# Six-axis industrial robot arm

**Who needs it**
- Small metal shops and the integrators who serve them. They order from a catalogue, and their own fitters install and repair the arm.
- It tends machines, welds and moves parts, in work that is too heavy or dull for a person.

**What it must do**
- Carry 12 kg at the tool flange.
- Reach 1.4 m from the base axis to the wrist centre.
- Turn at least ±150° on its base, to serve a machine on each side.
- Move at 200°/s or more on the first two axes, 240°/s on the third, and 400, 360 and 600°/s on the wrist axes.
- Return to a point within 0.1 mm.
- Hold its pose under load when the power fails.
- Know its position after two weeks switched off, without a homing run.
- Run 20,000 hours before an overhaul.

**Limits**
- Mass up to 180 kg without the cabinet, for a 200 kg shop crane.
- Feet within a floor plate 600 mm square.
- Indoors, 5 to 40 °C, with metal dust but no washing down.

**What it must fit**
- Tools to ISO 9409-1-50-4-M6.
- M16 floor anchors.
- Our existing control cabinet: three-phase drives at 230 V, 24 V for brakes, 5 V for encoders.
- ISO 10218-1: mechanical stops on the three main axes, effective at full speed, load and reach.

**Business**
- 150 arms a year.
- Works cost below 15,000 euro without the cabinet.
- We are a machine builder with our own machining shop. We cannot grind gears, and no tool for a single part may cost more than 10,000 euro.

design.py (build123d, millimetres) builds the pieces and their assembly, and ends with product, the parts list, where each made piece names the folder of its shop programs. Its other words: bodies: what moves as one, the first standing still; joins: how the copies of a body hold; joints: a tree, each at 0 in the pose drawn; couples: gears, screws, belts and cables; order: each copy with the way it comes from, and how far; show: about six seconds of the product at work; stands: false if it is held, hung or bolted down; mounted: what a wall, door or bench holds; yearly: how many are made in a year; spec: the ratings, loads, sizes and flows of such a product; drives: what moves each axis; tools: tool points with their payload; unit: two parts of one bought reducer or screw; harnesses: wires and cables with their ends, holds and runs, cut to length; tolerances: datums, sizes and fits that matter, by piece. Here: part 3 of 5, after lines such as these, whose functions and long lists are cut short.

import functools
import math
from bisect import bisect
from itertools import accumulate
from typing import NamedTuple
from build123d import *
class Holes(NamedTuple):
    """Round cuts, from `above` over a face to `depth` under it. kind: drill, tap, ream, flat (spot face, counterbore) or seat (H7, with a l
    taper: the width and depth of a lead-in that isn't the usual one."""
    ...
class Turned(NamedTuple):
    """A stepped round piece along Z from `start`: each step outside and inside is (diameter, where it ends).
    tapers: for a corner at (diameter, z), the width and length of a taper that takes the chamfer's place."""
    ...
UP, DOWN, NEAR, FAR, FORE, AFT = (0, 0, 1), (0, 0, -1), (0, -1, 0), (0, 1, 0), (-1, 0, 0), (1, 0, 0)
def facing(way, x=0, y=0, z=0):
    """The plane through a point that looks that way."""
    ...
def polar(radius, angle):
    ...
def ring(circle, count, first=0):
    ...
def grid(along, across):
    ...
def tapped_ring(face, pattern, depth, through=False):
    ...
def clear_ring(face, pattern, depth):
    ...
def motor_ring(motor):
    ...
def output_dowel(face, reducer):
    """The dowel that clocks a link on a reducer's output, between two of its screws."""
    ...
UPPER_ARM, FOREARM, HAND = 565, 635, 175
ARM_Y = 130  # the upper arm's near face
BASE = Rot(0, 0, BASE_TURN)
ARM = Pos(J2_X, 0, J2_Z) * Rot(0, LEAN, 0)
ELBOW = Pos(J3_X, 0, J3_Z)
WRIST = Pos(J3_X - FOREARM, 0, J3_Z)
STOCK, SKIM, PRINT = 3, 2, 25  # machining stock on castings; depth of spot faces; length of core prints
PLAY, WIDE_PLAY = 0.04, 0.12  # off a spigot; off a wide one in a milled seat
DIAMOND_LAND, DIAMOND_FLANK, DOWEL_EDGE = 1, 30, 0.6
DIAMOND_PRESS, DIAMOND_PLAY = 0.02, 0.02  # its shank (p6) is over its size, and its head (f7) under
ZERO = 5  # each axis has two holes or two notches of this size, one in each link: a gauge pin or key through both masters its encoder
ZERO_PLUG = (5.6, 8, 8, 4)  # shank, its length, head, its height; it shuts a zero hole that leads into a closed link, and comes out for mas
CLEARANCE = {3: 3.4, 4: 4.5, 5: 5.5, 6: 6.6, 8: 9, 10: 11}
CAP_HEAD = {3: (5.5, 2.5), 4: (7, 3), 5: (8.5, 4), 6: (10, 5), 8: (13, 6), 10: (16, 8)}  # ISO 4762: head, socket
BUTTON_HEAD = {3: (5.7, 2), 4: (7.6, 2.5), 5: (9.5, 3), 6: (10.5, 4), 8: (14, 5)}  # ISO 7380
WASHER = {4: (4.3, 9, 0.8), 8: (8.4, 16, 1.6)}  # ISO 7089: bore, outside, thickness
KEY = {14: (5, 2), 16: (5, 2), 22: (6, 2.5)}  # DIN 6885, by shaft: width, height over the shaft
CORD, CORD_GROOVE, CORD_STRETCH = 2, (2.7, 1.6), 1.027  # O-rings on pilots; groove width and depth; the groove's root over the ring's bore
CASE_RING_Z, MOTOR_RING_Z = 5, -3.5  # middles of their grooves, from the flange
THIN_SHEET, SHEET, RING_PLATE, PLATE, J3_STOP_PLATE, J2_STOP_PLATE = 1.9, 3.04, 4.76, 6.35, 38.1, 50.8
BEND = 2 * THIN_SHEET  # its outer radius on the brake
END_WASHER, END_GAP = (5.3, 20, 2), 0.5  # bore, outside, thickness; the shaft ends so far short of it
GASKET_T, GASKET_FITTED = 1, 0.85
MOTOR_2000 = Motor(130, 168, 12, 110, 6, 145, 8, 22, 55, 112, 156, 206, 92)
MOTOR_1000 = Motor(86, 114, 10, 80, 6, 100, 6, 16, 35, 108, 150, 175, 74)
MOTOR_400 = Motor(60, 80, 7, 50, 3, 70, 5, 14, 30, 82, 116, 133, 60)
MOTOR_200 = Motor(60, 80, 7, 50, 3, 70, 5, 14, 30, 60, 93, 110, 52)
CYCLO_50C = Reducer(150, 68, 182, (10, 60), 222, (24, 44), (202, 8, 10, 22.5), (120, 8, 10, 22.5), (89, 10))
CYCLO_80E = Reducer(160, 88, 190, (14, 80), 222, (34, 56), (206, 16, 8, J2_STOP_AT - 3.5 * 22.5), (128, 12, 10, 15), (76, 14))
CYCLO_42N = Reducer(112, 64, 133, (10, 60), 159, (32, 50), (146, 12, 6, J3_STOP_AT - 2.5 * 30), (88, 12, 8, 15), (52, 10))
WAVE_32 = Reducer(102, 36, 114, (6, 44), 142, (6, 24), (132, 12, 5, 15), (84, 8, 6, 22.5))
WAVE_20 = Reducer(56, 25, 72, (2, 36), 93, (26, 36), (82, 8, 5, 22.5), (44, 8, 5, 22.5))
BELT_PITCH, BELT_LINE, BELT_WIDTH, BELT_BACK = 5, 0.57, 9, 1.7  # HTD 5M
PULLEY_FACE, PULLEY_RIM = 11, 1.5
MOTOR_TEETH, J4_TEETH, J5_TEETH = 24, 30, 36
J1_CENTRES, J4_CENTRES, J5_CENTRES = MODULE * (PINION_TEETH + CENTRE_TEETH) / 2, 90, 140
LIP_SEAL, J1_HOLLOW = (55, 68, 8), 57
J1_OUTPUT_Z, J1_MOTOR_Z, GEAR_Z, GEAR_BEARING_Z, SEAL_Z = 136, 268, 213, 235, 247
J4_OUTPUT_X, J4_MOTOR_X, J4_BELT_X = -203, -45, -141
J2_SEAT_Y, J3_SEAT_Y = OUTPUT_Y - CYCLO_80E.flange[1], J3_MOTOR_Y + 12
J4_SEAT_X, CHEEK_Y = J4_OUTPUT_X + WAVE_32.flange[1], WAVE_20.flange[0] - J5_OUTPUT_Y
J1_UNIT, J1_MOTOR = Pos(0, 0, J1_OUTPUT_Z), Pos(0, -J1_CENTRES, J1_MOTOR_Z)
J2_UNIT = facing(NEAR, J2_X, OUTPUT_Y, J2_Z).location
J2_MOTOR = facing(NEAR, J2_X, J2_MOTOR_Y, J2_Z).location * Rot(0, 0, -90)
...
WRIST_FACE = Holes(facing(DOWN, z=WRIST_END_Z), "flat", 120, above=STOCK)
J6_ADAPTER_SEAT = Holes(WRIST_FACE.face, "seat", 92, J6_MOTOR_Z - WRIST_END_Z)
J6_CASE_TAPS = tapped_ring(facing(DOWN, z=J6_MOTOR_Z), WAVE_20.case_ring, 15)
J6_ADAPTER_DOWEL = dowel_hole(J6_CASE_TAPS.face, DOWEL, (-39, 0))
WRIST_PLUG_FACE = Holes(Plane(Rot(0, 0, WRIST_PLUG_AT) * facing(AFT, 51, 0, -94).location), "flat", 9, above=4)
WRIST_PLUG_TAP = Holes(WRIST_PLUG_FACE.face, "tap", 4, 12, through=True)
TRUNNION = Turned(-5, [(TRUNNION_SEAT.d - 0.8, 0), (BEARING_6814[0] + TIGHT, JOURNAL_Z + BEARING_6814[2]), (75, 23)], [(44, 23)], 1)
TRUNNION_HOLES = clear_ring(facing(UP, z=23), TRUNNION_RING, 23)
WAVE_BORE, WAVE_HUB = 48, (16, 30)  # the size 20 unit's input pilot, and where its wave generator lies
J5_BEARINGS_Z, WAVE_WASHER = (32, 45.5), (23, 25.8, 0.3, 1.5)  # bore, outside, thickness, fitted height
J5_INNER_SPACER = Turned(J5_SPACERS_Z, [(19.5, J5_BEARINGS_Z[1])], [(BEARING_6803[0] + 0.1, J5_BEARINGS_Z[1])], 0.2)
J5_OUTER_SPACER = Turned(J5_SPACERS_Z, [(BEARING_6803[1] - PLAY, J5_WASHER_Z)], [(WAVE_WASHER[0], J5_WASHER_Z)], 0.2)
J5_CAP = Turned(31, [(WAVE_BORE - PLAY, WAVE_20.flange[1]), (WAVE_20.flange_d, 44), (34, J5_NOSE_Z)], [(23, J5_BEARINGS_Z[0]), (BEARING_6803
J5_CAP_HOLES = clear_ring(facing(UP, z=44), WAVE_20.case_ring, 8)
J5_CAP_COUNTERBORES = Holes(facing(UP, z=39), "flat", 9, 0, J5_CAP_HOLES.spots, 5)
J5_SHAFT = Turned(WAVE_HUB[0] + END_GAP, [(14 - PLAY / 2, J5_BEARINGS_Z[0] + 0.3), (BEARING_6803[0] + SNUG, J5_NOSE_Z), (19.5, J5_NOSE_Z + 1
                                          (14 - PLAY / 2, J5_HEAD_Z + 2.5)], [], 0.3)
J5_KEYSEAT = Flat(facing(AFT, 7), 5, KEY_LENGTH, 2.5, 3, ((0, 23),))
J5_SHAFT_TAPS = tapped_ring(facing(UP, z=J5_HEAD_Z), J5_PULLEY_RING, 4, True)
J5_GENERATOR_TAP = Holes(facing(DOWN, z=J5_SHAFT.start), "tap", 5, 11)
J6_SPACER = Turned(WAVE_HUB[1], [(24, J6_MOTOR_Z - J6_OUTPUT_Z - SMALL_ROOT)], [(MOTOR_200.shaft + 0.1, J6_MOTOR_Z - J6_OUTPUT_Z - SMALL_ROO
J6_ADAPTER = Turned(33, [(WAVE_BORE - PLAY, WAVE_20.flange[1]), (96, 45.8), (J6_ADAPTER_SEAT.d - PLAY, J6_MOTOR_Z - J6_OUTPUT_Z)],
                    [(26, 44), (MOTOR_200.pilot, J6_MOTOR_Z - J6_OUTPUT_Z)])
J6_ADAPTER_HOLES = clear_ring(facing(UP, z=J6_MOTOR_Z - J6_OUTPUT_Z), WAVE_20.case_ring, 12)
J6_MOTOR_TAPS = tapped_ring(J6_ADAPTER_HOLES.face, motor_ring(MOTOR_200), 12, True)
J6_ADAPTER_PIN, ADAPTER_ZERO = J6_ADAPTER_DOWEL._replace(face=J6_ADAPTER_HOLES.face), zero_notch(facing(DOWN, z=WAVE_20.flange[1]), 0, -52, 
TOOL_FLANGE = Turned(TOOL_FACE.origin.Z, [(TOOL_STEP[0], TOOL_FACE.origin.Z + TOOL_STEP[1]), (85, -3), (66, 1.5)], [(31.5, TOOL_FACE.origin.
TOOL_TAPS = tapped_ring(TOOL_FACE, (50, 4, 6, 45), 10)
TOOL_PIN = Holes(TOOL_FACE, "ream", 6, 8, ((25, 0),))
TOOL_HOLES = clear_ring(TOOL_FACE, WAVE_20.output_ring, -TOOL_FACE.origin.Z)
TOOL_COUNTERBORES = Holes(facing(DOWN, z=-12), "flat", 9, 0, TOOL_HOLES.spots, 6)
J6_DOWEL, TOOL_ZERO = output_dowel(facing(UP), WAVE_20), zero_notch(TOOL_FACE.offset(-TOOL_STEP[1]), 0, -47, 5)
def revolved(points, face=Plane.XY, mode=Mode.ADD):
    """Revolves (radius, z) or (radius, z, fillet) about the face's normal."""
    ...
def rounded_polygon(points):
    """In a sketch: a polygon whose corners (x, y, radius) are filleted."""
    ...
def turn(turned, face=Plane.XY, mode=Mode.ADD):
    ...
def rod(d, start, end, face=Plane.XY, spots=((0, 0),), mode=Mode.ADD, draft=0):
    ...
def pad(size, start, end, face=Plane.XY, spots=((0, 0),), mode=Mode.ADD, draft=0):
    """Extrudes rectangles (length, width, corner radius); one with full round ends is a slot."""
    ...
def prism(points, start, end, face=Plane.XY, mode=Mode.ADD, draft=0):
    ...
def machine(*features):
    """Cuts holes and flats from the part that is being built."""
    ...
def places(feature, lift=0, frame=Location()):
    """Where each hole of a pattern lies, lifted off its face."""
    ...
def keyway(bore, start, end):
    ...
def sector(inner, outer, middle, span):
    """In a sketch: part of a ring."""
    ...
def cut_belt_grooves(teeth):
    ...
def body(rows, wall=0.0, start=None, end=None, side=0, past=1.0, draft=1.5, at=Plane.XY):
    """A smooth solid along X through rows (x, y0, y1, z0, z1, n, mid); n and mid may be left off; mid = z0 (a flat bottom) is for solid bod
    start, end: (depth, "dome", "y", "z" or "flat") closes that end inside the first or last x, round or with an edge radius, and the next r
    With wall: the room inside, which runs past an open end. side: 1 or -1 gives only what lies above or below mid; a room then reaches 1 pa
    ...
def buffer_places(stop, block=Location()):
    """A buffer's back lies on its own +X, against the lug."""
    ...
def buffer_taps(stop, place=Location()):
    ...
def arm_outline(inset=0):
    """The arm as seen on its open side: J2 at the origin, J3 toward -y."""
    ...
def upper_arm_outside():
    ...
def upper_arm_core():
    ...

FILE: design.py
def make_upper_arm():
    with BuildPart() as arm:
        add(upper_arm_outside())
        add(upper_arm_core(), mode=Mode.SUBTRACT)
        machine(ARM_RIM, ARM_RIM_TAPS, J2_HEAD_FACE, J3_HEAD_FACE, ARM_TIE_FLATS, WINDOW_BOSSES, ARM_TIE_TAPS, ARM_EARTH_TAP, ARM_GAUGE_WAY)
        machine(PLUG_HATCH_TAPS, HOLDER_TAPS)
        machine(J2_OUTPUT_SEAT, J3_OUTPUT_SEAT, J2_OUTPUT_HOLES, J3_OUTPUT_HOLES, J2_DOWEL, J3_DOWEL, ARM_J2_ZERO, ARM_J3_ZERO)
        machine(J2_DOG_FLAT, J3_DOG_FLAT, J2_DOG_TAPS, J2_DOG_DOWELS, J3_DOG_TAPS, J3_DOG_DOWELS, *J2_OUTLET, *J3_OUTLET)
    return arm.part


def load_ring(reducer):
    """One steel washer for all the output screws, which spreads their preload over the casting."""
    circle, _, thread, _ = reducer.output_ring
    width = CAP_HEAD[thread][0] + 5
    with BuildPart() as washer:
        rod(circle + width, 0, RING_PLATE)
        rod(circle - width - 10, 0, RING_PLATE, mode=Mode.SUBTRACT)
        machine(clear_ring(facing(UP, z=RING_PLATE), reducer.output_ring, RING_PLATE))
    return washer.part


def make_j2_load_ring():
    return load_ring(CYCLO_80E)


def make_j3_load_ring():
    return load_ring(CYCLO_42N)


def arm_plate(start, end, screws, gland=None):
    """The sheet that closes a window of the arm, between two places along it."""
    with BuildPart() as plate:
        with BuildSketch():
            rounded_polygon(arm_outline(1))
            with Locations((0, -(start + end) / 2)):
                Rectangle(4 * ARM_ROOT_R, end - start, mode=Mode.INTERSECT)
            with Locations(*screws):
                Circle(CLEARANCE[5] / 2, mode=Mode.SUBTRACT)
            if gland:
                with Locations(gland):
                    Circle(GLAND_TAP.d / 2 + 0.25, mode=Mode.SUBTRACT)
        extrude(amount=SHEET)
    return plate.part


def make_shoulder_gland_plate():
    return arm_plate(-2 * ARM_ROOT_R, ARM_BOX[0] + ARM_LAP, ROOT_SCREWS, (0, 0))


def make_elbow_gland_plate():
    return arm_plate(ARM_BOX[1] - ARM_LAP, UPPER_ARM + 2 * ARM_TOP_R, END_SCREWS, (0, -UPPER_ARM))


def make_plug_hatch():
    return arm_plate(PLUG_WINDOW_Z - PLUG_HATCH / 2, PLUG_WINDOW_Z + PLUG_HATCH / 2, PLUG_HATCH_SCREWS)


def bracket_foot(width, length, thread, holes):
    """The foot of a thin angle bracket, from the end of its bend."""
    with BuildSketch(mode=Mode.PRIVATE) as foot:
        rounded_polygon([(-width / 2, BEND), (width / 2, BEND), (width / 2, length, 3), (-width / 2, length, 3)])
        with Locations(*holes):
            Circle(CLEARANCE[thread] / 2, mode=Mode.SUBTRACT)
    return foot.sketch


def angle_bracket(foot, upright):
    """Thin sheet, bent once along X."""
    with BuildPart() as bracket:
        extrude(foot, THIN_SHEET, UP)
        extrude(Plane.XZ * upright, THIN_SHEET, FAR)
        with BuildSketch(Plane.YZ.shift_origin((0, BEND, BEND))):
            sector(BEND - THIN_SHEET, BEND, 225, 90)
        extrude(amount=foot.bounding_box().max.X, both=True)
    return bracket.part


def plug_holder_legs():
    width, length, height = HOLDER
    with BuildSketch(mode=Mode.PRIVATE) as upright:
        rounded_polygon([(-width / 2, BEND), (width / 2, BEND), (width / 2, height, 3), (-width / 2, height, 3)])
        for row, cut_out in HOLDER_ROWS:
            with Locations((0, row)), GridLocations(HOLDER_PITCH, 0, 4, 1):
                Rectangle(*cut_out, mode=Mode.SUBTRACT)
    return bracket_foot(width, length, HOLDER_TAPS.d, HOLDER_HOLES), upright.sketch


def make_plug_holder():
    return angle_bracket(*plug_holder_legs())


def dog_holes(taps, thickness):
    """Screw holes and counterbores of a stop dog."""
    return (Holes(facing(UP, z=thickness), "drill", CLEARANCE[taps.d], thickness, taps.spots, through=True),
            Holes(facing(UP, z=thickness - taps.d), "flat", CAP_HEAD[taps.d][0] + 2, 0, taps.spots, taps.d))


def dog_dowels(holes, thickness):
    """The dowels are pressed into the arm, and the dog slips over them."""
    return holes._replace(face=facing(UP, z=thickness), d=holes.d + OVERSIZE_REAMER, depth=thickness, through=True)


def make_j2_stop_dog():
    with BuildPart() as dog:
        with BuildSketch() as outline:
            sector(*J2_DOG)
            fillet(outline.vertices().sort_by(Axis.Y)[-2:], 12)
        extrude(amount=J2_STOP_PLATE)
        machine(*dog_holes(J2_DOG_TAPS, J2_STOP_PLATE), dog_dowels(J2_DOG_DOWELS, J2_STOP_PLATE))
    return dog.part


def make_j3_stop_dog():
    with BuildPart() as dog:
        with BuildSketch():
            sector(*J3_DOG)
            sector(*J3_LUG)
        extrude(amount=J3_STOP_PLATE)
        machine(*dog_holes(J3_DOG_TAPS, J3_STOP_PLATE), dog_dowels(J3_DOG_DOWELS, J3_STOP_PLATE))
    return dog.part


# ------------------------------------------------------------------ elbow

@functools.cache
def egg(wall=0):
    return body(EGG[:-2] if wall else EGG, wall, past=-1, at=Plane.XZ)

def along_rim(opening, face, section):
    """A ring on the rim that an opening, drawn on a face, leaves in the elbow's skin. section(rim, normal, inward, over) gives its corners."""
    sections = []
    for k in range(40):
        spot = opening @ (k / 40)
        rim, normal = max(egg().find_intersection_points(Axis(spot, face.z_dir)), key=lambda hit: hit[0].dot(face.z_dir))
        inward = face.z_dir.cross(opening % (k / 40))
        inward *= math.copysign(1, inward.dot(face.origin - spot))
        sections.append(section(rim, normal, inward, (normal * inward.dot(normal) - inward).normalized()))
    loops = [Edge.make_spline(list(points), periodic=True, parameters=list(range(41))) for points in zip(*sections)]
    return Solid(Shell([Face.make_surface_from_curves(a, b) for a, b in zip(loops, loops[1:] + loops[:1])]))


def j4_rim():
    length, width, radius = J4_OPENING
    with BuildSketch(J4_HOUSING_FACE, mode=Mode.PRIVATE) as rim:
        RectangleRounded(length + 2 * TRIM_T, width + 2 * TRIM_T, radius + TRIM_T)
    return rim.sketch.wire()


def blunt_rim():
    """Cuts back the feather edge that the J4 opening would leave."""
    def section(rim, normal, inward, over):
        foot = [rim - inward, rim + inward * (TRIM_T + 2)]
        return foot + [Vector(EGG[-1][0] + 10, p.Y, p.Z) for p in foot[::-1]]

    return along_rim(j4_rim(), J4_HOUSING_FACE, section)


@functools.cache
def elbow_outside():
    with BuildPart() as outside:
        add(egg())
        rod(166, 0, J3_SEAT_Y + STOCK, facing(FAR), draft=1)  # barrel for the J3 drive
        rod(169, STOCK, 40, J3_CASE_FACE.face, mode=Mode.SUBTRACT, draft=-2)
        rod(40, -35, STOCK, GLAND_FACE, draft=3)
        rod(ELBOW_ZERO_FACE.d + 1, -45, STOCK, ELBOW_ZERO_FACE.face, ELBOW_ZERO.spots, draft=2)
        rod(27, -12, STOCK, TOP_FACES.face, TOP_SCREWS, draft=12)
        pad((HATCH_SIZE[0] - 1, HATCH_SIZE[1] - 1, HATCH_SIZE[2]), -7, 1.5, HATCH_SEAT.face)
        with BuildPart():  # over the belly cover, with draft to both sides
            pad((BELLY_SEAT.length - 5, BELLY_SEAT.width - 5, 40), -22, 2 * STOCK, BELLY_SEAT.face)
            prism([(0, BELLY_Z - STOCK), (50, BELLY_Z - STOCK + 1), (50, 0), (-50, 0), (-50, BELLY_Z - STOCK + 1)], NOSE_X, -NOSE_X, Plane.YZ, Mode.INTERSECT)
    return outside.part


@functools.cache
def elbow_prints():
    """The parts of the core that open the housing, and carry the core in the mould."""
    with BuildPart() as prints:
        rod(WAVE_32.flange_d - 2 * STOCK - 2, J4_SEAT_X - STOCK, NOSE_X - PRINT, facing(AFT))
        rod(WAVE_32.pilot - 2 * STOCK, J4_SEAT_X - 5, J4_SEAT_X + BULKHEAD_T + 5, facing(AFT))
        rod(EYE_D, 20, 110 + PRINT, facing(NEAR))
        rod(J3_ADAPTER_SEAT.d - 2 * STOCK, 20, J3_SEAT_Y + PRINT, facing(FAR))
        pad(J4_OPENING, STOCK, 150 + PRINT, J4_HOUSING_FACE)
        add(blunt_rim())
        pad((130, GUARD_WIDTH + 4, 20), -30, 18 + PRINT, BELLY_SEAT.face, ((12, 0),))
        pad(HATCH_OPENING, -18, PRINT, HATCH_FACE, ((4.5, 0),))
    return prints.part


@functools.cache
def elbow_core():
    with BuildPart() as core:
        add(egg(EGG_WALL))
        housing_x, floor = J4_HOUSING_FACE.origin.X, BELLY_Z + 12
        with BuildSketch(Plane.XZ):  # nose, floor and the two bulkheads
            for x0, x1, z0, z1 in ((-240, NOSE_X + 16, -100, 150), (-240, 100, -100, floor), (J4_SEAT_X - STOCK, J4_SEAT_X + BULKHEAD_T, -100, 150),
                                   (housing_x - J4_HOUSING_WAY.depth, housing_x + STOCK, 60, 150)):
                with Locations((x0, z0)):
                    Rectangle(x1 - x0, z1 - z0, align=Align.MIN)
        extrude(amount=150, both=True, mode=Mode.SUBTRACT)
        rod(188, -J3_ADAPTER_SEAT.depth, 40, J3_CASE_FACE.face, mode=Mode.SUBTRACT)
        pad((HATCH_SEAT.length + 8, HATCH_SEAT.width + 10, 16), -HATCH_TAPS.depth, 20, HATCH_SEAT.face, mode=Mode.SUBTRACT)
        rod(36, -20, 0, GLAND_FACE, mode=Mode.SUBTRACT)
        for post in (ELBOW_POST, LEAD_POST):
            turn(TIE_POST, post, Mode.SUBTRACT)
        add(elbow_prints())
        pad((SOCKET_FOOT[0] + 2, 28, 5), STOCK, -SOCKET_BRACKET_TAPS.depth, SOCKET_BRACKET_TAPS.face, ((0, -SOCKET_FOOT[1]),), Mode.SUBTRACT)  # ear for the socket bracket
    return core.part


def make_elbow_housing():
    with BuildPart() as housing:
        add(elbow_outside())
        add(elbow_core(), mode=Mode.SUBTRACT)
        machine(J3_CASE_FACE, J3_ADAPTER_SEAT, J3_CASE_TAPS, J3_TOP_TAPS, J3_ADAPTER_TAPS, J3_ADAPTER_DOWEL, GLAND_SPOT, GLAND_TAP, ELBOW_ZERO_FACE, ELBOW_ZERO)
        machine(NOSE_FACE, J4_CASE_FACE, J4_CASE_SEAT, J4_CASE_TAPS, NOSE_ZERO)
        machine(J4_HOUSING_FLAT, J4_HOUSING_WAY, J4_HOUSING_TAPS, TOP_FACES, TOP_TAPS, BELLY_SEAT, BELLY_TAPS, ELBOW_EARTH_TAPS, GUARD_TAPS, HATCH_SEAT, HATCH_TAPS, VENT_HOLE)
        machine(SOCKET_BRACKET_TAPS)
    return housing.part


def socket_bracket_legs():
    half, front, top, low = SOCKET_FOOT[0] / 2, PANEL_COLUMNS[0] - PANEL_EDGE, PANEL_ROWS[0] + PANEL_EDGE, PANEL_ROWS[1] - PANEL_EDGE
    with BuildSketch(mode=Mode.PRIVATE) as upright:
        rounded_polygon([(-half, BEND), (half, BEND), (half, top, 10), (front, top, 10), (front, low, 10), (-half, low, 3)])
        with Locations(*[(x, z) for x in PANEL_COLUMNS for z in PANEL_ROWS]):
            Circle(PANEL_SOCKET[0] / 2 + 0.15, mode=Mode.SUBTRACT)
    return bracket_foot(*SOCKET_FOOT, SOCKET_BRACKET_TAPS.d, SOCKET_FOOT_HOLES), upright.sketch


def make_socket_bracket():
    return angle_bracket(*socket_bracket_legs())


def make_belt_hatch():
    with BuildPart() as hatch:
        pad(HATCH_SIZE, 0, 25)
        add(HATCH_SEAT.face.to_local_coords(egg(-HATCH_T)), mode=Mode.INTERSECT)
        rod(CLEARANCE[4], 0, HATCH_T, spots=HATCH_TAPS.spots, mode=Mode.SUBTRACT)
        rod(8.5, HATCH_T, 25, spots=HATCH_TAPS.spots, mode=Mode.SUBTRACT)
    return hatch.part


@functools.cache
def belly_cover_outside():
    return body(BELLY, side=-1, **BELLY_ENDS)


@functools.cache
def belly_cover_core():
    with BuildPart() as core:
        add(body(BELLY, BELLY_WALL, side=-1, **BELLY_ENDS))
        pad((60, 15, 7.5), -40, STOCK + 2, facing(UP, z=BELLY_Z), [(x + math.copysign(22, x), y) for x, y in BELLY_TAPS.spots], Mode.SUBTRACT, 2)
        rod(12, 0, -BELLY_PLUG_TAP.depth, BELLY_PLUG_FACE.face, mode=Mode.SUBTRACT, draft=5)
    return core.part


def make_belly_cover():
    with BuildPart() as cover:
        add(belly_cover_outside())
        add(belly_cover_core(), mode=Mode.SUBTRACT)
        machine(BELLY_RIM, BELLY_HOLES, BELLY_COUNTERBORES, BELLY_DRAIN, BELLY_PLUG_FACE, BELLY_PLUG_TAP)
    return cover.part


def edge_trim(opening, face, lining):
    """Rubber edging that lies over a rim, and lines the opening so deep."""
    def section(rim, normal, inward, over):
        lip = [rim, rim + over * TRIM_LIP, rim + over * (TRIM_LIP - 0.5) + normal * 2, rim + over + normal * 3.2, rim + normal * 3 - over * 2]
        nose, foot = rim + inward * TRIM_T + face.z_dir * 2, rim - face.z_dir * lining
        return lip + [nose, foot + inward * TRIM_T] + [foot] * bool(lining)

    with BuildPart() as trim:
        add(along_rim(opening, face, section))
    return trim.part


def make_j3_edge_trim():
    return edge_trim(Wire.make_circle(EYE_D / 2, facing(NEAR)), facing(NEAR), EGG_WALL)


def make_j4_edge_trim():
    return edge_trim(j4_rim(), J4_HOUSING_FACE, 0)


def make_j3_motor_adapter():
    with BuildPart() as adapter:
        turn(J3_ADAPTER)
        machine(J3_ADAPTER_HOLES, J3_HOLDING_HOLES, J3_HOLDING_HEADS, J3_ADAPTER_PIN, J3_MOTOR_TAPS, *J3_PORT_FACES, *J3_PORT_WAYS, *J3_PORT_TAPS)
    return adapter.part


def make_j4_drive_housing():
    with BuildPart() as housing:
        pad(HOUSING_FLANGE, -HOUSING_T, 0)
        rod(HOUSING_D, -HOUSING_LENGTH, -HOUSING_T)
        machine(HOUSING_BORE, HOUSING_ROOM, HOUSING_PILOT, HOUSING_TAPS, HOUSING_SLOTS, HOUSING_SEAT)
    return housing.part


def make_belt_guard():
    def channel(half):
        return [(-half, GUARD_TOP), (-half, -half, half - 1), (half, -half, half - 1), (half, GUARD_TOP)]

    (foot_width, foot_length, foot_t), side = GUARD_FOOT, facing(AFT)
    with BuildPart() as guard:
        prism(channel(GUARD_WIDTH / 2), 0, GUARD_DEPTH)
        prism([(0, 0), (0, 8), (BELLY_Z, 8, 2), (BELLY_Z, foot_length), (BELLY_Z - foot_t, foot_length), (BELLY_Z - foot_t, 0)], -foot_width / 2, foot_width / 2, side)
        prism(channel(GUARD_WIDTH / 2 - GUARD_WALL), GUARD_WALL, GUARD_DEPTH, mode=Mode.SUBTRACT)
        fall = (GUARD_DEPTH - 6) * math.tan(math.radians(HATCH_SLOPE))  # under the hatch's seat
        prism([(GUARD_TOP, 6), (GUARD_TOP, GUARD_DEPTH), (GUARD_TOP - fall, GUARD_DEPTH)], -GUARD_WIDTH, GUARD_WIDTH, side, Mode.SUBTRACT)
        with BuildSketch():  # it slides up past the loom and the drive's nose
            Circle(GUARD_EYE / 2)
            Rectangle(GUARD_SLIT, J4_CENTRES, align=(Align.CENTER, Align.MIN))
            with Locations((0, GUARD_TOP)):
                SlotCenterToCenter(2 * (GUARD_TOP - J4_CENTRES + 1), HOUSING_D + 2, rotation=90)
        extrude(amount=GUARD_WALL, mode=Mode.SUBTRACT)
        rod(CLEARANCE[4], 0, foot_t, Plane(GUARD_FACE.location.inverse() * GUARD_TAPS.face.location), GUARD_TAPS.spots, Mode.SUBTRACT)
    return guard.part


def make_j4_drive_shaft():
    with BuildPart() as shaft:
        turn(J4_SHAFT)
        machine(J4_KEYSEAT, J4_SHAFT_TAPS)
    return shaft.part


def make_motor_pulley():
    with BuildPart() as pulley:
        turn(MOTOR_PULLEY)
        keyway(14, MOTOR_PULLEY.start, PULLEY_FACE)
        machine(PULLEY_TAP)
        cut_belt_grooves(MOTOR_TEETH)
    return pulley.part


def make_j4_pulley():
    with BuildPart() as pulley:
        turn(J4_PULLEY)
        machine(J4_PULLEY_HOLES)
        cut_belt_grooves(J4_TEETH)
    return pulley.part


def make_j5_pulley():
    with BuildPart() as pulley:
        turn(J5_PULLEY)
        machine(J5_PULLEY_HOLES)
        cut_belt_grooves(J5_TEETH)
    return pulley.part


# ------------------------------------------------------------------ forearm

def make_forearm_hub():
    with BuildPart() as hub:
        turn(HUB)
        machine(HUB_TAPS, HUB_HOLES, HUB_COUNTERBORES, HUB_DOWEL, J4_DOWEL)
    return hub.part


def make_j4_cable_tube():
    with BuildPart() as tube:
        turn(J4_TUBE)
    return tube.part


@functools.cache
def forearm_outside():
    r, tip = TUBE_D / 2, TUBE_END - SPIGOT_LENGTH - STOCK
    with BuildPart() as outside:
        revolved([(0, TUBE_ROOT + STOCK), (TUBE_FLARE_D / 2, TUBE_ROOT + STOCK), (TUBE_FLARE_D / 2, TUBE_ROOT - 3), (r, TUBE_ROOT - TUBE_FLARE, 20),
                  (r, TUBE_END - STOCK), (SPIGOT_D / 2 + STOCK, TUBE_END - STOCK), (SPIGOT_D / 2 + STOCK, tip), (0, tip)])
        rod(MOUNT_D + 2, -8, STOCK, MOUNT_FACES.face, MOUNT_FACES.spots, draft=10)
        fillet(outside.edges(Select.NEW), 2)
    return outside.part


@functools.cache
def forearm_core():
    r, tip, flange = TUBE_D / 2 - TUBE_WALL, TUBE_END - SPIGOT_LENGTH - PRINT, SPIGOT_HEAD_FACE.face.origin.Z + STOCK
    with BuildPart() as core:
        revolved([(0, TUBE_ROOT + PRINT), (r, TUBE_ROOT + PRINT), (r, flange, 4), (SPIGOT_BORE / 2, flange, 2), (SPIGOT_BORE / 2, tip), (0, tip)])
    return core.part


def make_forearm_tube():
    r, tip = (SPIGOT_D - PLAY) / 2, TUBE_END - SPIGOT_LENGTH
    with BuildPart() as tube:
        add(forearm_outside())
        add(forearm_core(), mode=Mode.SUBTRACT)
        revolved([(0, tip), (r - 1, tip), (r, tip + 1), (r, TUBE_END), (TUBE_D, TUBE_END), (TUBE_D, tip - PRINT), (0, tip - PRINT)], mode=Mode.SUBTRACT)
        machine(ROOT_FACE, ROOT_SEAT, ROOT_HOLES, ROOT_SCALLOPS, ROOT_DOWEL, ROOT_ZERO, MOUNT_FACES, MOUNT_TAPS)
        machine(SPIGOT_HEAD_FACE, SPIGOT_HOLES, SPIGOT_DOWEL, *SPIGOT_TAPS)
    return tube.part


def cheek_outline(inset=0, back=None):
    (x0, h0, r0), (x1, h1, r1), (x2, h2, r2) = CHEEK
    half = [(x0 + inset, h0 - inset, r0 - inset), (x1, h1 - inset, r1), (x2 - (inset if back is None else back), h2 - inset, r2 - inset)]
    return half + [(x, -h, r) for x, h, r in half[::-1]]


@functools.cache
def fork_outside():
    throat = [(x, -z) for x, z in THROAT[:0:-1]] + THROAT[1:]
    with BuildPart() as outside:
        prism(cheek_outline(), -CHEEK_Y - STOCK, CHEEK_Y + STOCK, Plane.XZ)
        with BuildPart(mode=Mode.SUBTRACT):
            prism([(-70, throat[0][1]), *throat, (-70, throat[-1][1])], -GAP_Y - 2, GAP_Y + 2, Plane.XZ)
            prism([(GAP_Y - 1, 0), (GAP_Y + 0.2, 66), (-GAP_Y - 0.2, 66), (1 - GAP_Y, 0), (-GAP_Y - 0.2, -66), (GAP_Y + 0.2, -66)], -80, 130, Plane.YZ, Mode.INTERSECT)
        add(body(NECK))
        rod(MOUNT_D + 2, -8, STOCK, FORK_MOUNT_FACE.face, draft=10)
        for spot in DRAIN_FACES:
            rod(spot.d, -3, 2, spot.face, draft=10)
    return outside.part


@functools.cache
def fork_prints():
    with BuildPart() as prints:
        rod(SPIGOT_D - 2 * STOCK, STOCK, SPIGOT_LENGTH + PRINT, NECK_TAPS.face)
        rod(SPIGOT_BORE, -NECK_FLANGE - 5, STOCK, NECK_TAPS.face)
        pad((68, MOTOR_POCKET + 2, 8), -CHEEK_Y - PRINT, CHEEK_Y + PRINT, facing(FAR, J5_CENTRES))
        pad((40, 36, 12), 0, CHEEK_Y + PRINT, facing(FAR, 166))  # the loom's way to the far cover
    return prints.part


@functools.cache
def fork_core():
    with BuildPart() as core:
        add(body(NECK[:-1], 7, past=-1))
        rod(2 * SPIGOT_D, -NECK_FLANGE, SPIGOT_LENGTH, NECK_TAPS.face, mode=Mode.SUBTRACT)
        prism([(112, -30), (122, -49, 6), (165, -46), (165, 46), (122, 49, 6), (112, 30)], -55, 55, Plane.XZ)
        add(fork_prints())
        turn(TIE_POST, FORK_POST, Mode.SUBTRACT)
    return core.part


def cheek_core():
    with BuildPart() as core:
        rod(WAVE_20.pilot - 2 * STOCK, -CHEEK_Y - PRINT, CHEEK_Y + PRINT, facing(FAR))
    return core.part


def make_wrist_fork():
    with BuildPart() as fork:
        add(fork_outside())
        add([fork_core(), cheek_core()], mode=Mode.SUBTRACT)
        machine(*CHEEK_FLATS, *CHEEK_TAPS, J5_CASE_SEAT, J5_CASE_TAPS, MOTOR_PLATE_TAPS, J5_BEARING_RELIEF, J5_BEARING_SEAT, CHEEK_TIE_TAP, FORK_EARTH_TAPS, FORK_ZERO)
        machine(NECK_FACE, NECK_SEAT, NECK_TAPS, NECK_DOWEL, *NECK_SPOTS, *NECK_HOLES, FORK_MOUNT_FACE, FORK_MOUNT_TAP, *DRAIN_FACES, *DRAIN_TAPS)
    return fork.part


def cover_bosses():
    """A lug from the wall to each cover screw."""
    with BuildSketch(mode=Mode.PRIVATE) as lugs:
        for x, y in CHEEK_SCREWS:
            with Locations((x, y + math.copysign(8, y)) if y else (x + math.copysign(8, x), 0)):
                SlotCenterToCenter(16, COVER_BOSS, rotation=90 * bool(y))
    return lugs.sketch


def cover_loft(levels):
    with BuildPart() as dome:
        for height, inset, back in levels:
            with BuildSketch(Plane.XY.offset(height)):
                rounded_polygon(cheek_outline(inset, back))
        loft()
    return dome.part


@functools.cache
def wrist_cover_core():
    with BuildPart() as core:
        add(cover_loft(COVER_ROOM))
        extrude(Pos(0, 0, COVER[-1][0]) * cover_bosses(), 50, DOWN, taper=1, mode=Mode.SUBTRACT)
    return core.part


def make_wrist_cover():
    with BuildPart() as cover:
        add(cover_loft(COVER))
        add(wrist_cover_core(), mode=Mode.SUBTRACT)
        machine(COVER_RIM, COVER_HOLES, COVER_COUNTERBORES, FRONT_HOLE, FRONT_COUNTERBORE, *COVER_RELIEFS)
    return cover.part


def make_cover_gasket():
    with BuildSketch() as opening:
        rounded_polygon(cheek_outline(5))
        add(cover_bosses(), mode=Mode.SUBTRACT)
    with BuildPart() as gasket:
        with BuildSketch():
            rounded_polygon(cheek_outline())
            add(opening.sketch, mode=Mode.SUBTRACT)
            Circle(COVER_RELIEFS[0].d / 2, mode=Mode.SUBTRACT)
            with Locations(*CHEEK_SCREWS):
                Circle(CLEARANCE[3] / 2, mode=Mode.SUBTRACT)
        extrude(amount=GASKET_T)
    return gasket.part


PLATE_TAPS = tapped_ring(facing(UP, z=PLATE), motor_ring(MOTOR_200), PLATE, True)


def make_j5_motor_plate():
    with BuildPart() as plate:
        with BuildSketch():
            RectangleRounded(*MOTOR_PLATE)
            Circle(MOTOR_200.pilot / 2 + 0.15, mode=Mode.SUBTRACT)
            with Locations(*MOTOR_PLATE_SLOTS):
                SlotCenterToCenter(3, CLEARANCE[4], mode=Mode.SUBTRACT)  # they set the belt's tension
        extrude(amount=PLATE)
        machine(PLATE_TAPS)
    return plate.part


def make_j5_bearing_cap():
    with BuildPart() as cap:
        turn(J5_CAP)
        machine(J5_CAP_HOLES, J5_CAP_COUNTERBORES)
    return cap.part


def make_j5_input_shaft():
    with BuildPart() as shaft:
        turn(J5_SHAFT)
        machine(J5_KEYSEAT, J5_SHAFT_TAPS, J5_GENERATOR_TAP)
    return shaft.part


def make_j5_inner_spacer():
    with BuildPart() as spacer:
        turn(J5_INNER_SPACER)
    return spacer.part


def make_j5_outer_spacer():
    with BuildPart() as spacer:
        turn(J5_OUTER_SPACER)
    return spacer.part


# ------------------------------------------------------------------ wrist

@functools.cache
def wrist_outside(wall=0):
    return body(WRIST_ROWS[:-1] if wall else WRIST_ROWS, wall, start=(-WRIST_ROWS[0][0], "z"), past=-4, at=WRIST_AXIS)

@functools.cache
def wrist_prints():
    with BuildPart() as prints:
        pad((MOTOR_POCKET, MOTOR_POCKET, 7), WRIST_END_Z - PRINT, 28)
        rod(TRUNNION_SEAT.d - 2 * STOCK, -20, PRINT, TRUNNION_FACE.face)
    return prints.part


@functools.cache
def wrist_core():
    with BuildPart() as core:
        add(wrist_outside(WRIST_WALL))
        Box(200, MOTOR_POCKET - 1, 300, mode=Mode.INTERSECT)
        add(wrist_prints())
    return core.part


def make_wrist_body():
    with BuildPart() as wrist:
        add(wrist_outside())
        add(wrist_core(), mode=Mode.SUBTRACT)
        machine(J5_RECESS, J5_OUTPUT_SEAT, J5_OUTPUT_HOLES, TRUNNION_FACE, TRUNNION_SEAT, TRUNNION_TAPS, J5_HEAD_FACE, WRIST_FACE, J6_ADAPTER_SEAT, J6_CASE_TAPS)
        machine(J5_DOWEL, J6_ADAPTER_DOWEL, WRIST_ZERO, WRIST_PLUG_FACE, WRIST_PLUG_TAP)
    return wrist.part


def make_trunnion():
    with BuildPart() as trunnion:
        turn(TRUNNION)
        machine(TRUNNION_HOLES)
    return trunnion.part


def make_j6_motor_adapter():
    with BuildPart() as adapter:
        turn(J6_ADAPTER)
        machine(J6_ADAPTER_HOLES, J6_MOTOR_TAPS, J6_ADAPTER_PIN, ADAPTER_ZERO)
    return adapter.part


def make_j6_spacer():
    with BuildPart() as spacer:
        turn(J6_SPACER)
        keyway(MOTOR_200.shaft, J6_SPACER.start, J6_SPACER.outside[0][1])
    return spacer.part


def make_tool_flange():
    with BuildPart() as flange:
        turn(TOOL_FLANGE)
        machine(TOOL_TAPS, TOOL_PIN, TOOL_HOLES, TOOL_COUNTERBORES, J6_DOWEL, TOOL_ZERO)
    return flange.part


# ------------------------------------------------------------------ bought: servo motors

def o_ring_groove(pilot, z):
    width, depth = CORD_GROOVE
    turn(Turned(z - width / 2, [(pilot + 1, z + width / 2)], [(pilot - 2 * depth, z + width / 2)], 0), mode=Mode.SUBTRACT)


def motor_section(motor, fluted=True):
    """The square frame with cut corners, fluted so that a driver reaches the flange screws."""
    with BuildSketch(mode=Mode.PRIVATE) as frame:
        Rectangle(motor.frame, motor.frame)
        Circle(motor.corners / 2, mode=Mode.INTERSECT)
        if fluted:
            flute = CAP_HEAD[motor.screw][0] / 2 + 1
            with Locations(*grid(*[motor.circle / math.sqrt(2) + 2 * flute] * 2)):
                RectangleRounded(4 * flute, 4 * flute, flute, mode=Mode.SUBTRACT)
    return frame.sketch


def motor_socket(face, motor):
    neck = motor.encoder / 2 - 6 if face is ENCODER_SOCKET else motor.frame / 2
    pad((38, 38, 3), neck - face.origin.X, -12, face)
    rod(32, -12, 0, face)


def outlets(face, frame):
    """Where a smaller motor's power and encoder wires leave it."""
    return [frame * face.location * Pos(0, side * SOCKET_PITCH / 2) for side in (-1, 1)]


def make_motor_stator(motor):
    with BuildPart() as stator:
        extrude(motor_section(motor, False), motor.flange)
        extrude(motor_section(motor), motor.stator)
        turn(Turned(-motor.pilot_length, [(motor.pilot - PLAY, 1)]))
        rod(CLEARANCE[motor.screw], 0, motor.flange, spots=ring(motor.circle, 4, 45), mode=Mode.SUBTRACT)
        turn(Turned(-motor.pilot_length, [(motor.shaft + 6.1, 16), (0.55 * motor.frame + 1, motor.stator - 8), (motor.shaft + 0.1, motor.stator)], [], 0), mode=Mode.SUBTRACT)
        if motor.frame > 60:
            o_ring_groove(motor.pilot, MOTOR_RING_Z)
        if motor is MOTOR_2000:
            for angle in (0, 90):  # three cooling grooves beside each corner
                pad((3, 4, 0), motor.flange + 4, motor.stator - 4, Plane.XY.rotated((0, 0, angle)), [spot for x in (50, 62, 74) for spot in grid(x, motor.frame)], Mode.SUBTRACT)
            motor_socket(POWER_SOCKET, motor)
        if motor is MOTOR_400:
            pad((16, LEAD_BLOCK_WIDTH, 2), -10, 0, J4_LEAD_BLOCK)
    return stator.part


def make_motor_brake(motor):
    with BuildPart() as brake:
        extrude(Pos(0, 0, motor.stator) * motor_section(motor), motor.brake - motor.stator)
        chamfer(brake.edges().filter_by(Plane.XY), motor.frame / 100)
        turn(Turned(motor.stator, [(0.6 * motor.frame + 2, motor.stator + 8), (motor.shaft + 1, motor.brake)], [], 0), mode=Mode.SUBTRACT)
        if motor is MOTOR_1000:
            pad((15, LEAD_BLOCK_WIDTH, 3), 0, motor.length - 6 - J3_LEAD_BLOCK.origin.Z, J3_LEAD_BLOCK)
        if motor is MOTOR_2000:  # heads of the tie screws
            rod(9, motor.brake, motor.brake + 3, spots=ring(134, 4, 33))
    return brake.part


def make_motor_encoder(motor):
    r = motor.encoder / 2
    with BuildPart() as encoder:
        if motor is MOTOR_2000:
            revolved([(0, motor.brake), (r + 8, motor.brake), (r + 7, motor.brake + 10, 5), (r, motor.brake + 11), (r - 1, motor.length, 3), (0, motor.length)])
            rod(5, motor.brake + 16, motor.length, spots=ring(2 * r + 1, 24)[3:-2], mode=Mode.SUBTRACT)
            motor_socket(ENCODER_SOCKET, motor)
        else:
            extrude(Pos(0, 0, motor.brake) * motor_section(motor), motor.length - motor.brake)
            pad((motor.encoder, motor.encoder, 4), motor.brake, motor.length, mode=Mode.INTERSECT)
            chamfer(encoder.edges().group_by(Axis.Z)[-1], 0.8)
            cover_screws = grid(motor.circle / math.sqrt(2) - CAP_HEAD[motor.screw][0] - 13, motor.encoder - 12)
            rod(6.5, motor.length - 3, motor.length, spots=cover_screws, mode=Mode.SUBTRACT)
            rod(5, motor.length - 3, motor.length - 0.5, spots=cover_screws)
            rod(2.5, motor.length - 2, motor.length, spots=cover_screws, mode=Mode.SUBTRACT)
        rod(0.4 * motor.frame + 2, motor.brake, motor.brake + 8, mode=Mode.SUBTRACT)
        if motor is MOTOR_200:
            thread_holes(MOTOR_TIE_TAP)
    return encoder.part


def shaft_tap(motor):
    return Holes(facing(DOWN, z=-motor.shaft_length), "tap", *((6, 18) if motor.frame > 60 else (5, 12)))


def make_motor_rotor(motor):
    """Shaft with its key, magnet drum, brake disc and code wheel."""
    width, height = KEY[motor.shaft]
    root = -SHAFT_ROOT if motor.frame > 60 else -SMALL_ROOT
    with BuildPart() as rotor:
        turn(Turned(-motor.shaft_length, [(motor.shaft - PLAY / 2, root), (motor.shaft + 6, 16.1), (0.55 * motor.frame, motor.stator - 8.1), (motor.shaft, motor.stator + 2),
                                          (0.6 * motor.frame, motor.stator + 7.5), (motor.shaft, motor.brake + 5), (0.4 * motor.frame, motor.brake + 7)]))
        if motor is MOTOR_400:  # a flat for two set screws
            pad((2, motor.shaft, 0), -motor.shaft_length, -8, spots=((-motor.shaft / 2, 0),), mode=Mode.SUBTRACT)
        else:
            pad((width - PLAY / 2, motor.shaft_length - 12, (width - PLAY / 2) / 2), -2, height, facing(AFT, motor.shaft / 2, 0, -motor.shaft_length / 2 - 5))
        thread_holes(shaft_tap(motor))
    return rotor.part


# ------------------------------------------------------------------ bought: reducers

OUTPUT_THREAD = {CYCLO_50C: 20, CYCLO_80E: 20, CYCLO_42N: 18, WAVE_32: 11, WAVE_20: 11}
CENTRE_INPUT = Turned(30, [(76, 69), (104, GEAR_Z - J1_OUTPUT_Z), (66 - PLAY, GEAR_Z - J1_OUTPUT_Z + 3)], [(58, GEAR_Z - J1_OUTPUT_Z + 3)])
CENTRE_INPUT_TAPS = tapped_ring(facing(UP, z=GEAR_Z - J1_OUTPUT_Z), GEAR_RING, 8)
HOLLOW_INPUT = Turned(4, [(45, 20), (80, 35), (42, J4_BELT_X - J4_OUTPUT_X - 4), (42 - PLAY, J4_BELT_X - J4_OUTPUT_X - PULLEY_RIM)], [(29, J4_BELT_X - J4_OUTPUT_X - PULLEY_RIM)])
HOLLOW_INPUT_TAPS = tapped_ring(facing(UP, z=HOLLOW_INPUT.inside[0][1]), J4_PULLEY_RING, 9)
INPUT_GRIP = 28  # of an input gear's screw


def output_taps(reducer):
    circle, count, thread, first = reducer.output_ring
    return tapped_ring(facing(DOWN), (circle, count, thread, -first), OUTPUT_THREAD[reducer])


def thread_holes(taps):
    rod(taps.d, -taps.depth, 0, taps.face, taps.spots, Mode.SUBTRACT)


def make_reducer_case(reducer, inside=None):
    (start, end), (front, back) = reducer.case, reducer.flange
    pilot = reducer.pilot - (PLAY if inside else WIDE_PLAY)
    outside = [(pilot, front)] * (front > start) + [(reducer.flange_d, back)] + [(pilot, end)] * (end > back)
    with BuildPart() as case:
        turn(Turned(start, outside, inside or [(reducer.output + 0.06, start + 8), (reducer.output + 10.1, end - 8), (reducer.output + 0.06, end)]))
        machine(clear_ring(facing(UP, z=back), reducer.case_ring, back - front))
        if reducer is WAVE_20:  # the screws of its bearing lie in scallops round the rim
            bearing_screws = ring(reducer.pilot - 5, 16)
            rod(6, start, start + 3, spots=bearing_screws, mode=Mode.SUBTRACT)
            rod(3.8, start + 1, start + 3, spots=bearing_screws)
        if not inside:
            o_ring_groove(reducer.pilot, back + CASE_RING_Z)
    return case.part


def make_reducer_output(reducer, inside, race=None, **mouth):
    """The output with the inner race of the main bearing."""
    start, end = race or (reducer.case[0] + 8, reducer.case[1] - 8)
    with BuildPart() as output:
        turn(Turned(0, [(reducer.output - PLAY, start + 0.05), (reducer.output + (4 if race else 10), end - 0.05), (reducer.output - PLAY, reducer.length)], inside, **mouth))
        if reducer.cranks:
            circle, clear = reducer.cranks
            rod(clear, 0, reducer.length, spots=ring(circle, 3, 60), mode=Mode.SUBTRACT)
        thread_holes(output_taps(reducer))
        machine(output_dowel(facing(DOWN), reducer))
    return output.part


def make_reducer_input(turned, taps=None, keyed=None):
    with BuildPart() as shaft:
        turn(turned)
        if taps:
            thread_holes(taps)
        if keyed:
            keyway(*keyed)
    return shaft.part


def make_input_gear(motor):
    """The cycloidal unit's input gear, bored for the motor."""
    tip = -motor.shaft_length - 1
    return make_reducer_input(Turned(tip - INPUT_GRIP, [(motor.shaft + 2, tip - 6), (motor.shaft + 12, -SHAFT_ROOT)], [(CLEARANCE[6], tip), (motor.shaft, -SHAFT_ROOT)]),
                              keyed=(motor.shaft, tip, -SHAFT_ROOT))


# ------------------------------------------------------------------ bought: standard parts

def make_round(start, outside, inside=(), edge=0.3):
    with BuildPart() as piece:
        turn(Turned(start, outside, list(inside), edge))
    return piece.part


def make_diamond_pin(size):
    """A round shank, and a head that four flats relieve to two lands on Y."""
    d, length = size
    r, head, slope = (d + DIAMOND_PRESS) / 2, (d - DIAMOND_PLAY) / 2, math.tan(math.radians(DIAMOND_FLANK))
    waist = DIAMOND_LAND / 2 + slope * math.sqrt(head ** 2 - DIAMOND_LAND ** 2 / 4)
    with BuildPart() as pin:
        revolved([(0, 0), (r - DOWEL_EDGE, 0), (r, DOWEL_EDGE), (r, length / 2), (head, length / 2), (head, length - DOWEL_EDGE), (head - DOWEL_EDGE, length), (0, length)])
        with BuildSketch(Plane.XY.offset(length / 2)):
            Circle(d)
            Polygon((waist, 0), (0, waist / slope), (-waist, 0), (0, -waist / slope), mode=Mode.SUBTRACT)
        extrude(amount=length / 2, mode=Mode.SUBTRACT)
    return pin.part


def make_bearing(size):
    """Inner ring, which carries the balls' track, and outer ring."""
    bore, outer, width = size
    split, track = bore + 0.32 * (outer - bore), bore + 0.7 * (outer - bore)
    return (make_round(0, [(split, width / 4), (track, 3 * width / 4), (split, width)], [(bore, width)]),
            make_round(0, [(outer, width)], [(split + 0.1, width / 4 - 0.05), (track + 0.1, 3 * width / 4 + 0.05), (split + 0.1, width)]))


def make_lip_seal():
    bore, outer, width = LIP_SEAL
    with BuildPart() as seal:
        revolved([(outer / 2, 0), (outer / 2, width), (bore / 2 + 1, width), (bore / 2 - 0.2, 2), (bore / 2 + 2, 1), (bore / 2 + 2.5, width - 2), (outer / 2 - 2, width - 2), (outer / 2 - 2, 0)])
    return seal.part


def make_o_ring(pilot):
    """As it sits, stretched onto the root of its groove."""
    with BuildPart() as o_ring:
        Torus(pilot / 2 - CORD_GROOVE[1] + CORD / 2, CORD / 2)
    return o_ring.part


def make_belt(teeth, centres):
    """A toothed belt from a pulley at the origin to the motor's on +X."""
    def loop(grown, mode):
        large, small = pulley_d(teeth) / 2 + grown, pulley_d(MOTOR_TEETH) / 2 + grown
        angle = math.degrees(math.acos((large - small) / centres))
        (ax, ay), (bx, by) = polar(large, angle), polar(small, angle)
        with BuildLine(mode=Mode.PRIVATE) as path:
            ThreePointArc((ax, ay), (-large, 0), (ax, -ay))
            Line((ax, -ay), (centres + bx, -by))
            ThreePointArc((centres + bx, -by), (centres + small, 0), (centres + bx, by))
            Line((centres + bx, by), (ax, ay))
        make_face(path.edges(), mode=mode)

    with BuildPart() as belt:
        with BuildSketch(Plane.XY.offset((PULLEY_FACE - BELT_WIDTH) / 2)):
            loop(BELT_BACK, Mode.ADD)
            loop(0, Mode.SUBTRACT)
        extrude(amount=BELT_WIDTH)
    return belt.part


def make_key(length):
    with BuildPart() as key:
        pad((5, length, 2.5), -3, 2)
    return key.part


def hexagon(across, start, end, mode=Mode.ADD):
    prism(ring(across / math.cos(math.radians(30)), 6), start, end, mode=mode)


@functools.cache
def make_screw(standard, d, length):
    tip = [(0, -length), (0.4 * d, -length), (d / 2, 0.1 * d - length)]
    with BuildPart() as screw:
        if standard == "ISO4026":
            height, socket = 0, d / 2
            revolved([*tip, (d / 2, 0), (0, 0)])
        elif standard == "ISO4762":
            height, (head, socket) = d, CAP_HEAD[d]
            revolved([*tip, (d / 2, 0), (head / 2, 0), (head / 2, 0.9 * d), (0.45 * head, d), (0, d)])
        else:
            height, (head, socket) = 0.55 * d, BUTTON_HEAD[d]
            revolved([*tip, (d / 2, 0), (head / 2, 0), (head / 2, 0.1 * d), (0.38 * head, 0.42 * d, 0.5 * d), (0.21 * head, height), (0, height)])
        hexagon(socket, height - 0.4 * d, height, Mode.SUBTRACT)
    return screw.part


TIE_MOUNT, TIE_MOUNT_FOOT = (30, 14, 10), 3
GLAND_ACROSS, GLAND_BORE, GLAND_LENGTH, GLAND_THREAD, GLAND_NUT = 33, 18, 26, 10, 5
CLAMP_EYE, CLAMP_BORE, CLAMP_FOOT = facing(AFT, 0, 31, 25), 37, 6


def make_tie_mount():
    length, width, height = TIE_MOUNT
    with BuildPart() as mount:
        pad((length, width, 2), 0, TIE_MOUNT_FOOT, spots=((length / 2 - 7, 0),))
        pad((16, width, 2), 0, height, spots=((15, 0),))
        pad((9, width, 0), TIE_MOUNT_FOOT, height - 3, spots=((15, 0),), mode=Mode.SUBTRACT)
        rod(CLEARANCE[4], 0, TIE_MOUNT_FOOT, mode=Mode.SUBTRACT)
    return mount.part


def make_conduit_clamp():
    with BuildPart() as clamp:
        rod(16, 0, CLAMP_FOOT)
        prism([(0, 3), (CLAMP_EYE.origin.Y, 3), (CLAMP_EYE.origin.Y, 20), (10, 20), (7, CLAMP_FOOT), (0, CLAMP_FOOT)], -7, 7, facing(AFT))
        rod(CLAMP_BORE + 6, -9, 9, CLAMP_EYE)
        rod(CLAMP_BORE, -9, 9, CLAMP_EYE, mode=Mode.SUBTRACT)
        rod(CLEARANCE[6], 0, CLAMP_FOOT, mode=Mode.SUBTRACT)
    return clamp.part


def make_gland():
    with BuildPart() as gland:
        hexagon(GLAND_ACROSS, 0, 7)
        turn(Turned(-GLAND_THREAD, [(GLAND_TAP.d, 9)]))
        hexagon(GLAND_ACROSS, 9, 19)
        revolved([(0, 19), (GLAND_ACROSS / 2 - 0.5, 19), (GLAND_ACROSS / 2 - 0.5, GLAND_LENGTH, 5), (0, GLAND_LENGTH)])
        rod(GLAND_BORE, -GLAND_THREAD, GLAND_LENGTH, mode=Mode.SUBTRACT)
    return gland.part


def make_nut(thread, across, height):
    with BuildPart() as nut:
        hexagon(across, 0, height)
        rod(thread, 0, height, mode=Mode.SUBTRACT)
    return nut.part


def make_lock_nut():
    with BuildPart() as nut:
        add(make_nut(3, 5.5, 2.4))
        turn(Turned(2.4, [(5.2, 4)], [(3, 4)], 0.3))
    return nut.part


def make_washer(thread):
    bore, outside, thickness = WASHER[thread]
    return make_round(0, [(outside, thickness)], [(bore, thickness)], 0)


def make_wave_washer():
    """Three waves, drawn a tenth into the rings that they press on."""
    bore, outside, thickness, height = WAVE_WASHER
    rise, corners = (height - thickness) / 2 + 0.1, ((bore, -1), (outside, -1), (outside, 1), (bore, 1))
    edges = [Edge.make_spline([(*polar(d / 2, a), (height + side * thickness) / 2 + polar(rise, 3 * a)[0]) for a in range(0, 360, 15)], periodic=True, parameters=list(range(25)))
             for d, side in corners]
    with BuildPart() as washer:
        add(Solid(Shell([Face.make_surface_from_curves(a, b) for a, b in zip(edges, edges[1:] + edges[:1])])))
    return washer.part


def make_drain_plug():
    collar, height, length = DRAIN_PLUG
    with BuildPart() as plug:
        turn(Turned(-length, [(J1_DRAIN_TAP.d, 0), (collar, height)]))
        hexagon(6, height - 7, height, Mode.SUBTRACT)
    return plug.part


def make_buffer_screw():
    shoulder, length, thread, thread_length = BUFFER_SCREW
    with BuildPart() as screw:
        turn(Turned(-thread_length, [(thread, 0), (shoulder, length), (BUFFER_HEAD[0], length + BUFFER_HEAD[1])], [], 0.2))
        hexagon(3, length + 2, length + BUFFER_HEAD[1], Mode.SUBTRACT)
    return screw.part


def make_vent_plug():
    with BuildPart() as plug:
        revolved([(0, -8), (VENT_HOLE.d / 2, -8), (VENT_HOLE.d / 2 + 0.6, -6), (VENT_HOLE.d / 2 + 0.6, 0), (12, 0), (11, 6, 5), (0, 7)])
    return plug.part


def make_zero_plug():
    shank, length, head, height = ZERO_PLUG
    with BuildPart() as plug:
        revolved([(0, -length), (ZERO / 2 - 0.3, -length), (shank / 2, 2 - length), (shank / 2, 0), (head / 2, 0), (head / 2, height, 1), (0, height)])
    return plug.part


def make_motor_plug():
    """Coupling ring, back shell and cable clamp."""
    with BuildPart() as plug:
        turn(Turned(-10, [(40, 12), (35, 20), (38, 30), (34, 54), (39, 66), (30, 70), (26, PLUG_LENGTH)], [(32, 0), (0, PLUG_INSERT), (17, PLUG_LENGTH)], 1))
        rod(3, -8, 10, spots=ring(41, 20), mode=Mode.SUBTRACT)
        pad((12, 8, 2), PLUG_LENGTH - 14, PLUG_LENGTH - 2, spots=((0, -14), (0, 14)))
        rod(5, -8, 8, facing(AFT, z=PLUG_LENGTH - 8), ((-15, 0), (15, 0)))  # the clamp's screws
    return plug.part


def make_lead_plug(across, length):
    """Thread, knurled coupling, shell and cable seal."""
    with BuildPart() as plug:
        turn(Turned(-M12_THREAD[1], [(M12_THREAD[0], 0), (across, 12), (across - 2, 15), (across, length - 6), (across - 3, length)], [(0, length - PLUG_SEAL), (8, length)]))
        rod(1.2, 1, 11, spots=ring(across + 0.4, 16), mode=Mode.SUBTRACT)
    return plug.part


def make_panel_socket():
    (panel_thread, behind, front), (across, flange), (d, depth) = PANEL_SOCKET, PANEL_HEXAGON, M12_THREAD
    with BuildPart() as receptacle:
        turn(Turned(-behind, [(panel_thread, 0), (d + 3, front)], [(0, front - depth - 0.5), (d, front)]))
        hexagon(across, 0, flange)
        rod(d, front - depth - 0.5, flange, mode=Mode.SUBTRACT)
    return receptacle.part


HOOD_H, HOOD_ENTRY = 36, (0, 13)
HOOD_ROOM = 1  # all round the insert


def make_bulkhead_housing():
    width, height = SOCKET_SIZE
    with BuildPart() as housing:
        pad((width, height, 4), 0, SOCKET_FLANGE)
        pad((width, 73, 5), SOCKET_FLANGE, SOCKET_H)
        pad(SOCKET_INSERT, 0, SOCKET_H, mode=Mode.SUBTRACT)
        rod(CLEARANCE[4], 0, SOCKET_FLANGE, spots=SOCKET_TAPS.spots, mode=Mode.SUBTRACT)
    return housing.part


def make_contact_insert():
    """The frame with its two crimp modules, earth terminals and screen clamps."""
    with BuildPart() as insert:
        pad(SOCKET_INSERT, SOCKET_FLANGE, SOCKET_H + 14)
    return insert.part


def make_connector_hood():
    width = SOCKET_SIZE[0]
    with BuildPart() as hood:
        pad((width, 76, 5), 0, HOOD_H)
        chamfer(hood.edges().group_by(Axis.Z)[-1], 3)
        pad((SOCKET_INSERT[0] + 2 * HOOD_ROOM, SOCKET_INSERT[1] + 2 * HOOD_ROOM, 3), 0, HOOD_H - 8, mode=Mode.SUBTRACT)
        rod(32, 0, HOOD_H, spots=(HOOD_ENTRY,), mode=Mode.SUBTRACT)
        for x in (-width / 2 - 2, width / 2):  # latch levers
            prism([(-43, -7, 2), (43, -7, 2), (43, 10, 4), (20, 24, 6), (-20, 24, 6), (-43, 10, 4)], x, x + 2, Plane.YZ)
        for side in (-1, 1):  # their grip ribs
            face = facing((side, 0, 0), side * (width / 2 + 2), 0, 9)
            for length, high in ((70, 25), (56, 17), (42, 9)):
                pad((length, high, high / 2), 0, 0.8, face)
                pad((length - 3, high - 3, high / 2 - 1.5), 0, 0.8, face, mode=Mode.SUBTRACT)
    return hood.part


def make_conduit_elbow():
    """Where the cable to the cabinet leaves the hood."""
    with BuildPart() as elbow:
        turn(Turned(-8, [(32, 0), (36, 12), (46, 22)], [], 1))
        hexagon(40, 0, 9)
        rod(26, -8, 22, mode=Mode.SUBTRACT)
        bend = Axis((30, 0, 22), FAR)
        for outside, start, arc in ((42, 0, 90), *((44, a, 5) for a in range(4, 90, 10))):  # the conduit and its ribs
            with BuildSketch(Plane.XY.offset(22), mode=Mode.PRIVATE) as wall:
                Circle(outside / 2)
                Circle(17, mode=Mode.SUBTRACT)
            revolve(wall.sketch.rotate(bend, start), bend, arc)
    return elbow.part


# ------------------------------------------------------------------ places of the small parts

ARM_PLATES, HOLDER_AT = ARM * ARM_BACK.location, ARM * HOLDER_FACE.location
J2_DOG_AT, J3_DOG_AT = ARM * J2_DOG_FACE.location, ARM * J3_DOG_FACE.location
J2_BLOCK, J3_BLOCK = J2_UNIT * Pos(0, 0, STOP_Z), J3_UNIT * Pos(0, 0, STOP_Z)
BUFFER_SCREWS = [screw for stop, block in ((J2_STOP, J2_BLOCK), (J3_STOP, J3_BLOCK)) for place in buffer_places(stop, block) for screw in places(buffer_taps(stop, place))]
SHOULDER_GLAND, ARM_GLAND, ELBOW_GLAND = ARM_PLATES * Pos(0, 0, SHEET), ARM_PLATES * Pos(0, -UPPER_ARM, SHEET), ELBOW * GLAND_FACE.location
SOCKET = BASE * SOCKET_FACE.location
J1_PLUGS, J2_PLUGS = ([motor * socket.location for socket in (POWER_SOCKET, ENCODER_SOCKET)] for motor in (J1_MOTOR, J2_MOTOR))
ARM_MOUNTS = [place * Rot(0, 0, 90 * way) for place, way in zip(places(ARM_TIE_TAPS, 0, ARM), (-1, 1, 1))]
CHEEK_MOUNT, MOTOR_MOUNT = WRIST * CHEEK_TIE_TAP.face.location, J6_MOTOR * MOTOR_TIE_TAP.face.location * Rot(0, 0, -90)
ZERO_PLUGS = [*[ARM * facing(FAR, x, ARM_Y + ARM_HUB + STOCK, hole.face.origin.Z + z).location for hole in (ARM_J2_ZERO, ARM_J3_ZERO) for x, z in hole.spots],
              *places(FORK_ZERO, 0, WRIST)]
TRUNNION_AT = WRIST * TRUNNION_FACE.face.location
MOTOR_PLATE_AT = WRIST * MOTOR_PLATE_TAPS.face.location
LOAD_RINGS = [ARM * spot.face.location for spot in (J2_HEAD_FACE, J3_HEAD_FACE)]
END_WASHERS = [unit * Pos(0, 0, WAVE_HUB[0] - END_WASHER[2]) for unit in (J5_UNIT, J6_UNIT)]
PANEL = ELBOW * SOCKET_BRACKET_AT
POWER_SOCKETS, SIGNAL_SOCKETS = ([PANEL * facing(NEAR, x, 0, z).location for x in PANEL_COLUMNS] for z in PANEL_ROWS)
LARGE_DOWELS = [("Base-1", BASE, J1_DOWEL), ("Upper arm-1", ARM, J2_DOWEL), ("Upper arm-1", ARM, J3_DOWEL)]  # pressed into, its frame, hole
DOWELS = [("Elbow housing-1", ELBOW, J3_ADAPTER_DOWEL), ("Forearm hub-1", J4_UNIT, J4_DOWEL), ("Forearm hub-1", J4_UNIT, HUB_DOWEL), ("Wrist fork-1", WRIST, NECK_DOWEL),
          ("Wrist body-1", WRIST, J5_DOWEL), ("Wrist body-1", WRIST, J6_ADAPTER_DOWEL), ("Tool flange-1", J6_UNIT, J6_DOWEL)]


def diamond_pins(rows, size):
    """Each is pressed in up to its head, with its lands square to the line from the spigot's axis."""
    return [places(hole, -size[1] / 2, frame)[0] * Rot(0, 0, math.degrees(math.atan2(*hole.spots[0][::-1]))) for _, frame, hole in rows]


def case_screws(reducer, frame, under=0):
    """Screws that pass a reducer's flange from its output side."""
    circle, count, _, first = reducer.case_ring
    return [frame * Pos(x, y, reducer.flange[0] - under) * Rot(180, 0, 0) for x, y in ring(circle, count, first)]


def motor_screws(motor, frame):
    return [frame * Pos(x, y, motor.flange) for x, y in ring(motor.circle, 4, 45)]


def gear_screw(motor, frame, grip):
    return [frame * facing(DOWN, z=-motor.shaft_length - 1 - grip).location]


CAP, BUTTON, SET = "ISO4762", "ISO7380", "ISO4026"
SCREWS = {  # name: standard, thread, length, places
    "Floor cover screw": (BUTTON, 5, 10, places(FLOOR_TAPS, THIN_SHEET, BASE)),
    "J1 output screw": (CAP, 10, 35, places(J1_OUTPUT_HOLES, 0, BASE)),
    "Base bracket screw": (CAP, 5, 12, places(BASE_BRACKET_TAPS, SHEET, BASE)),
    "Earth screw": (CAP, 5, 8, places(EARTH_TAP, 0, BASE)),
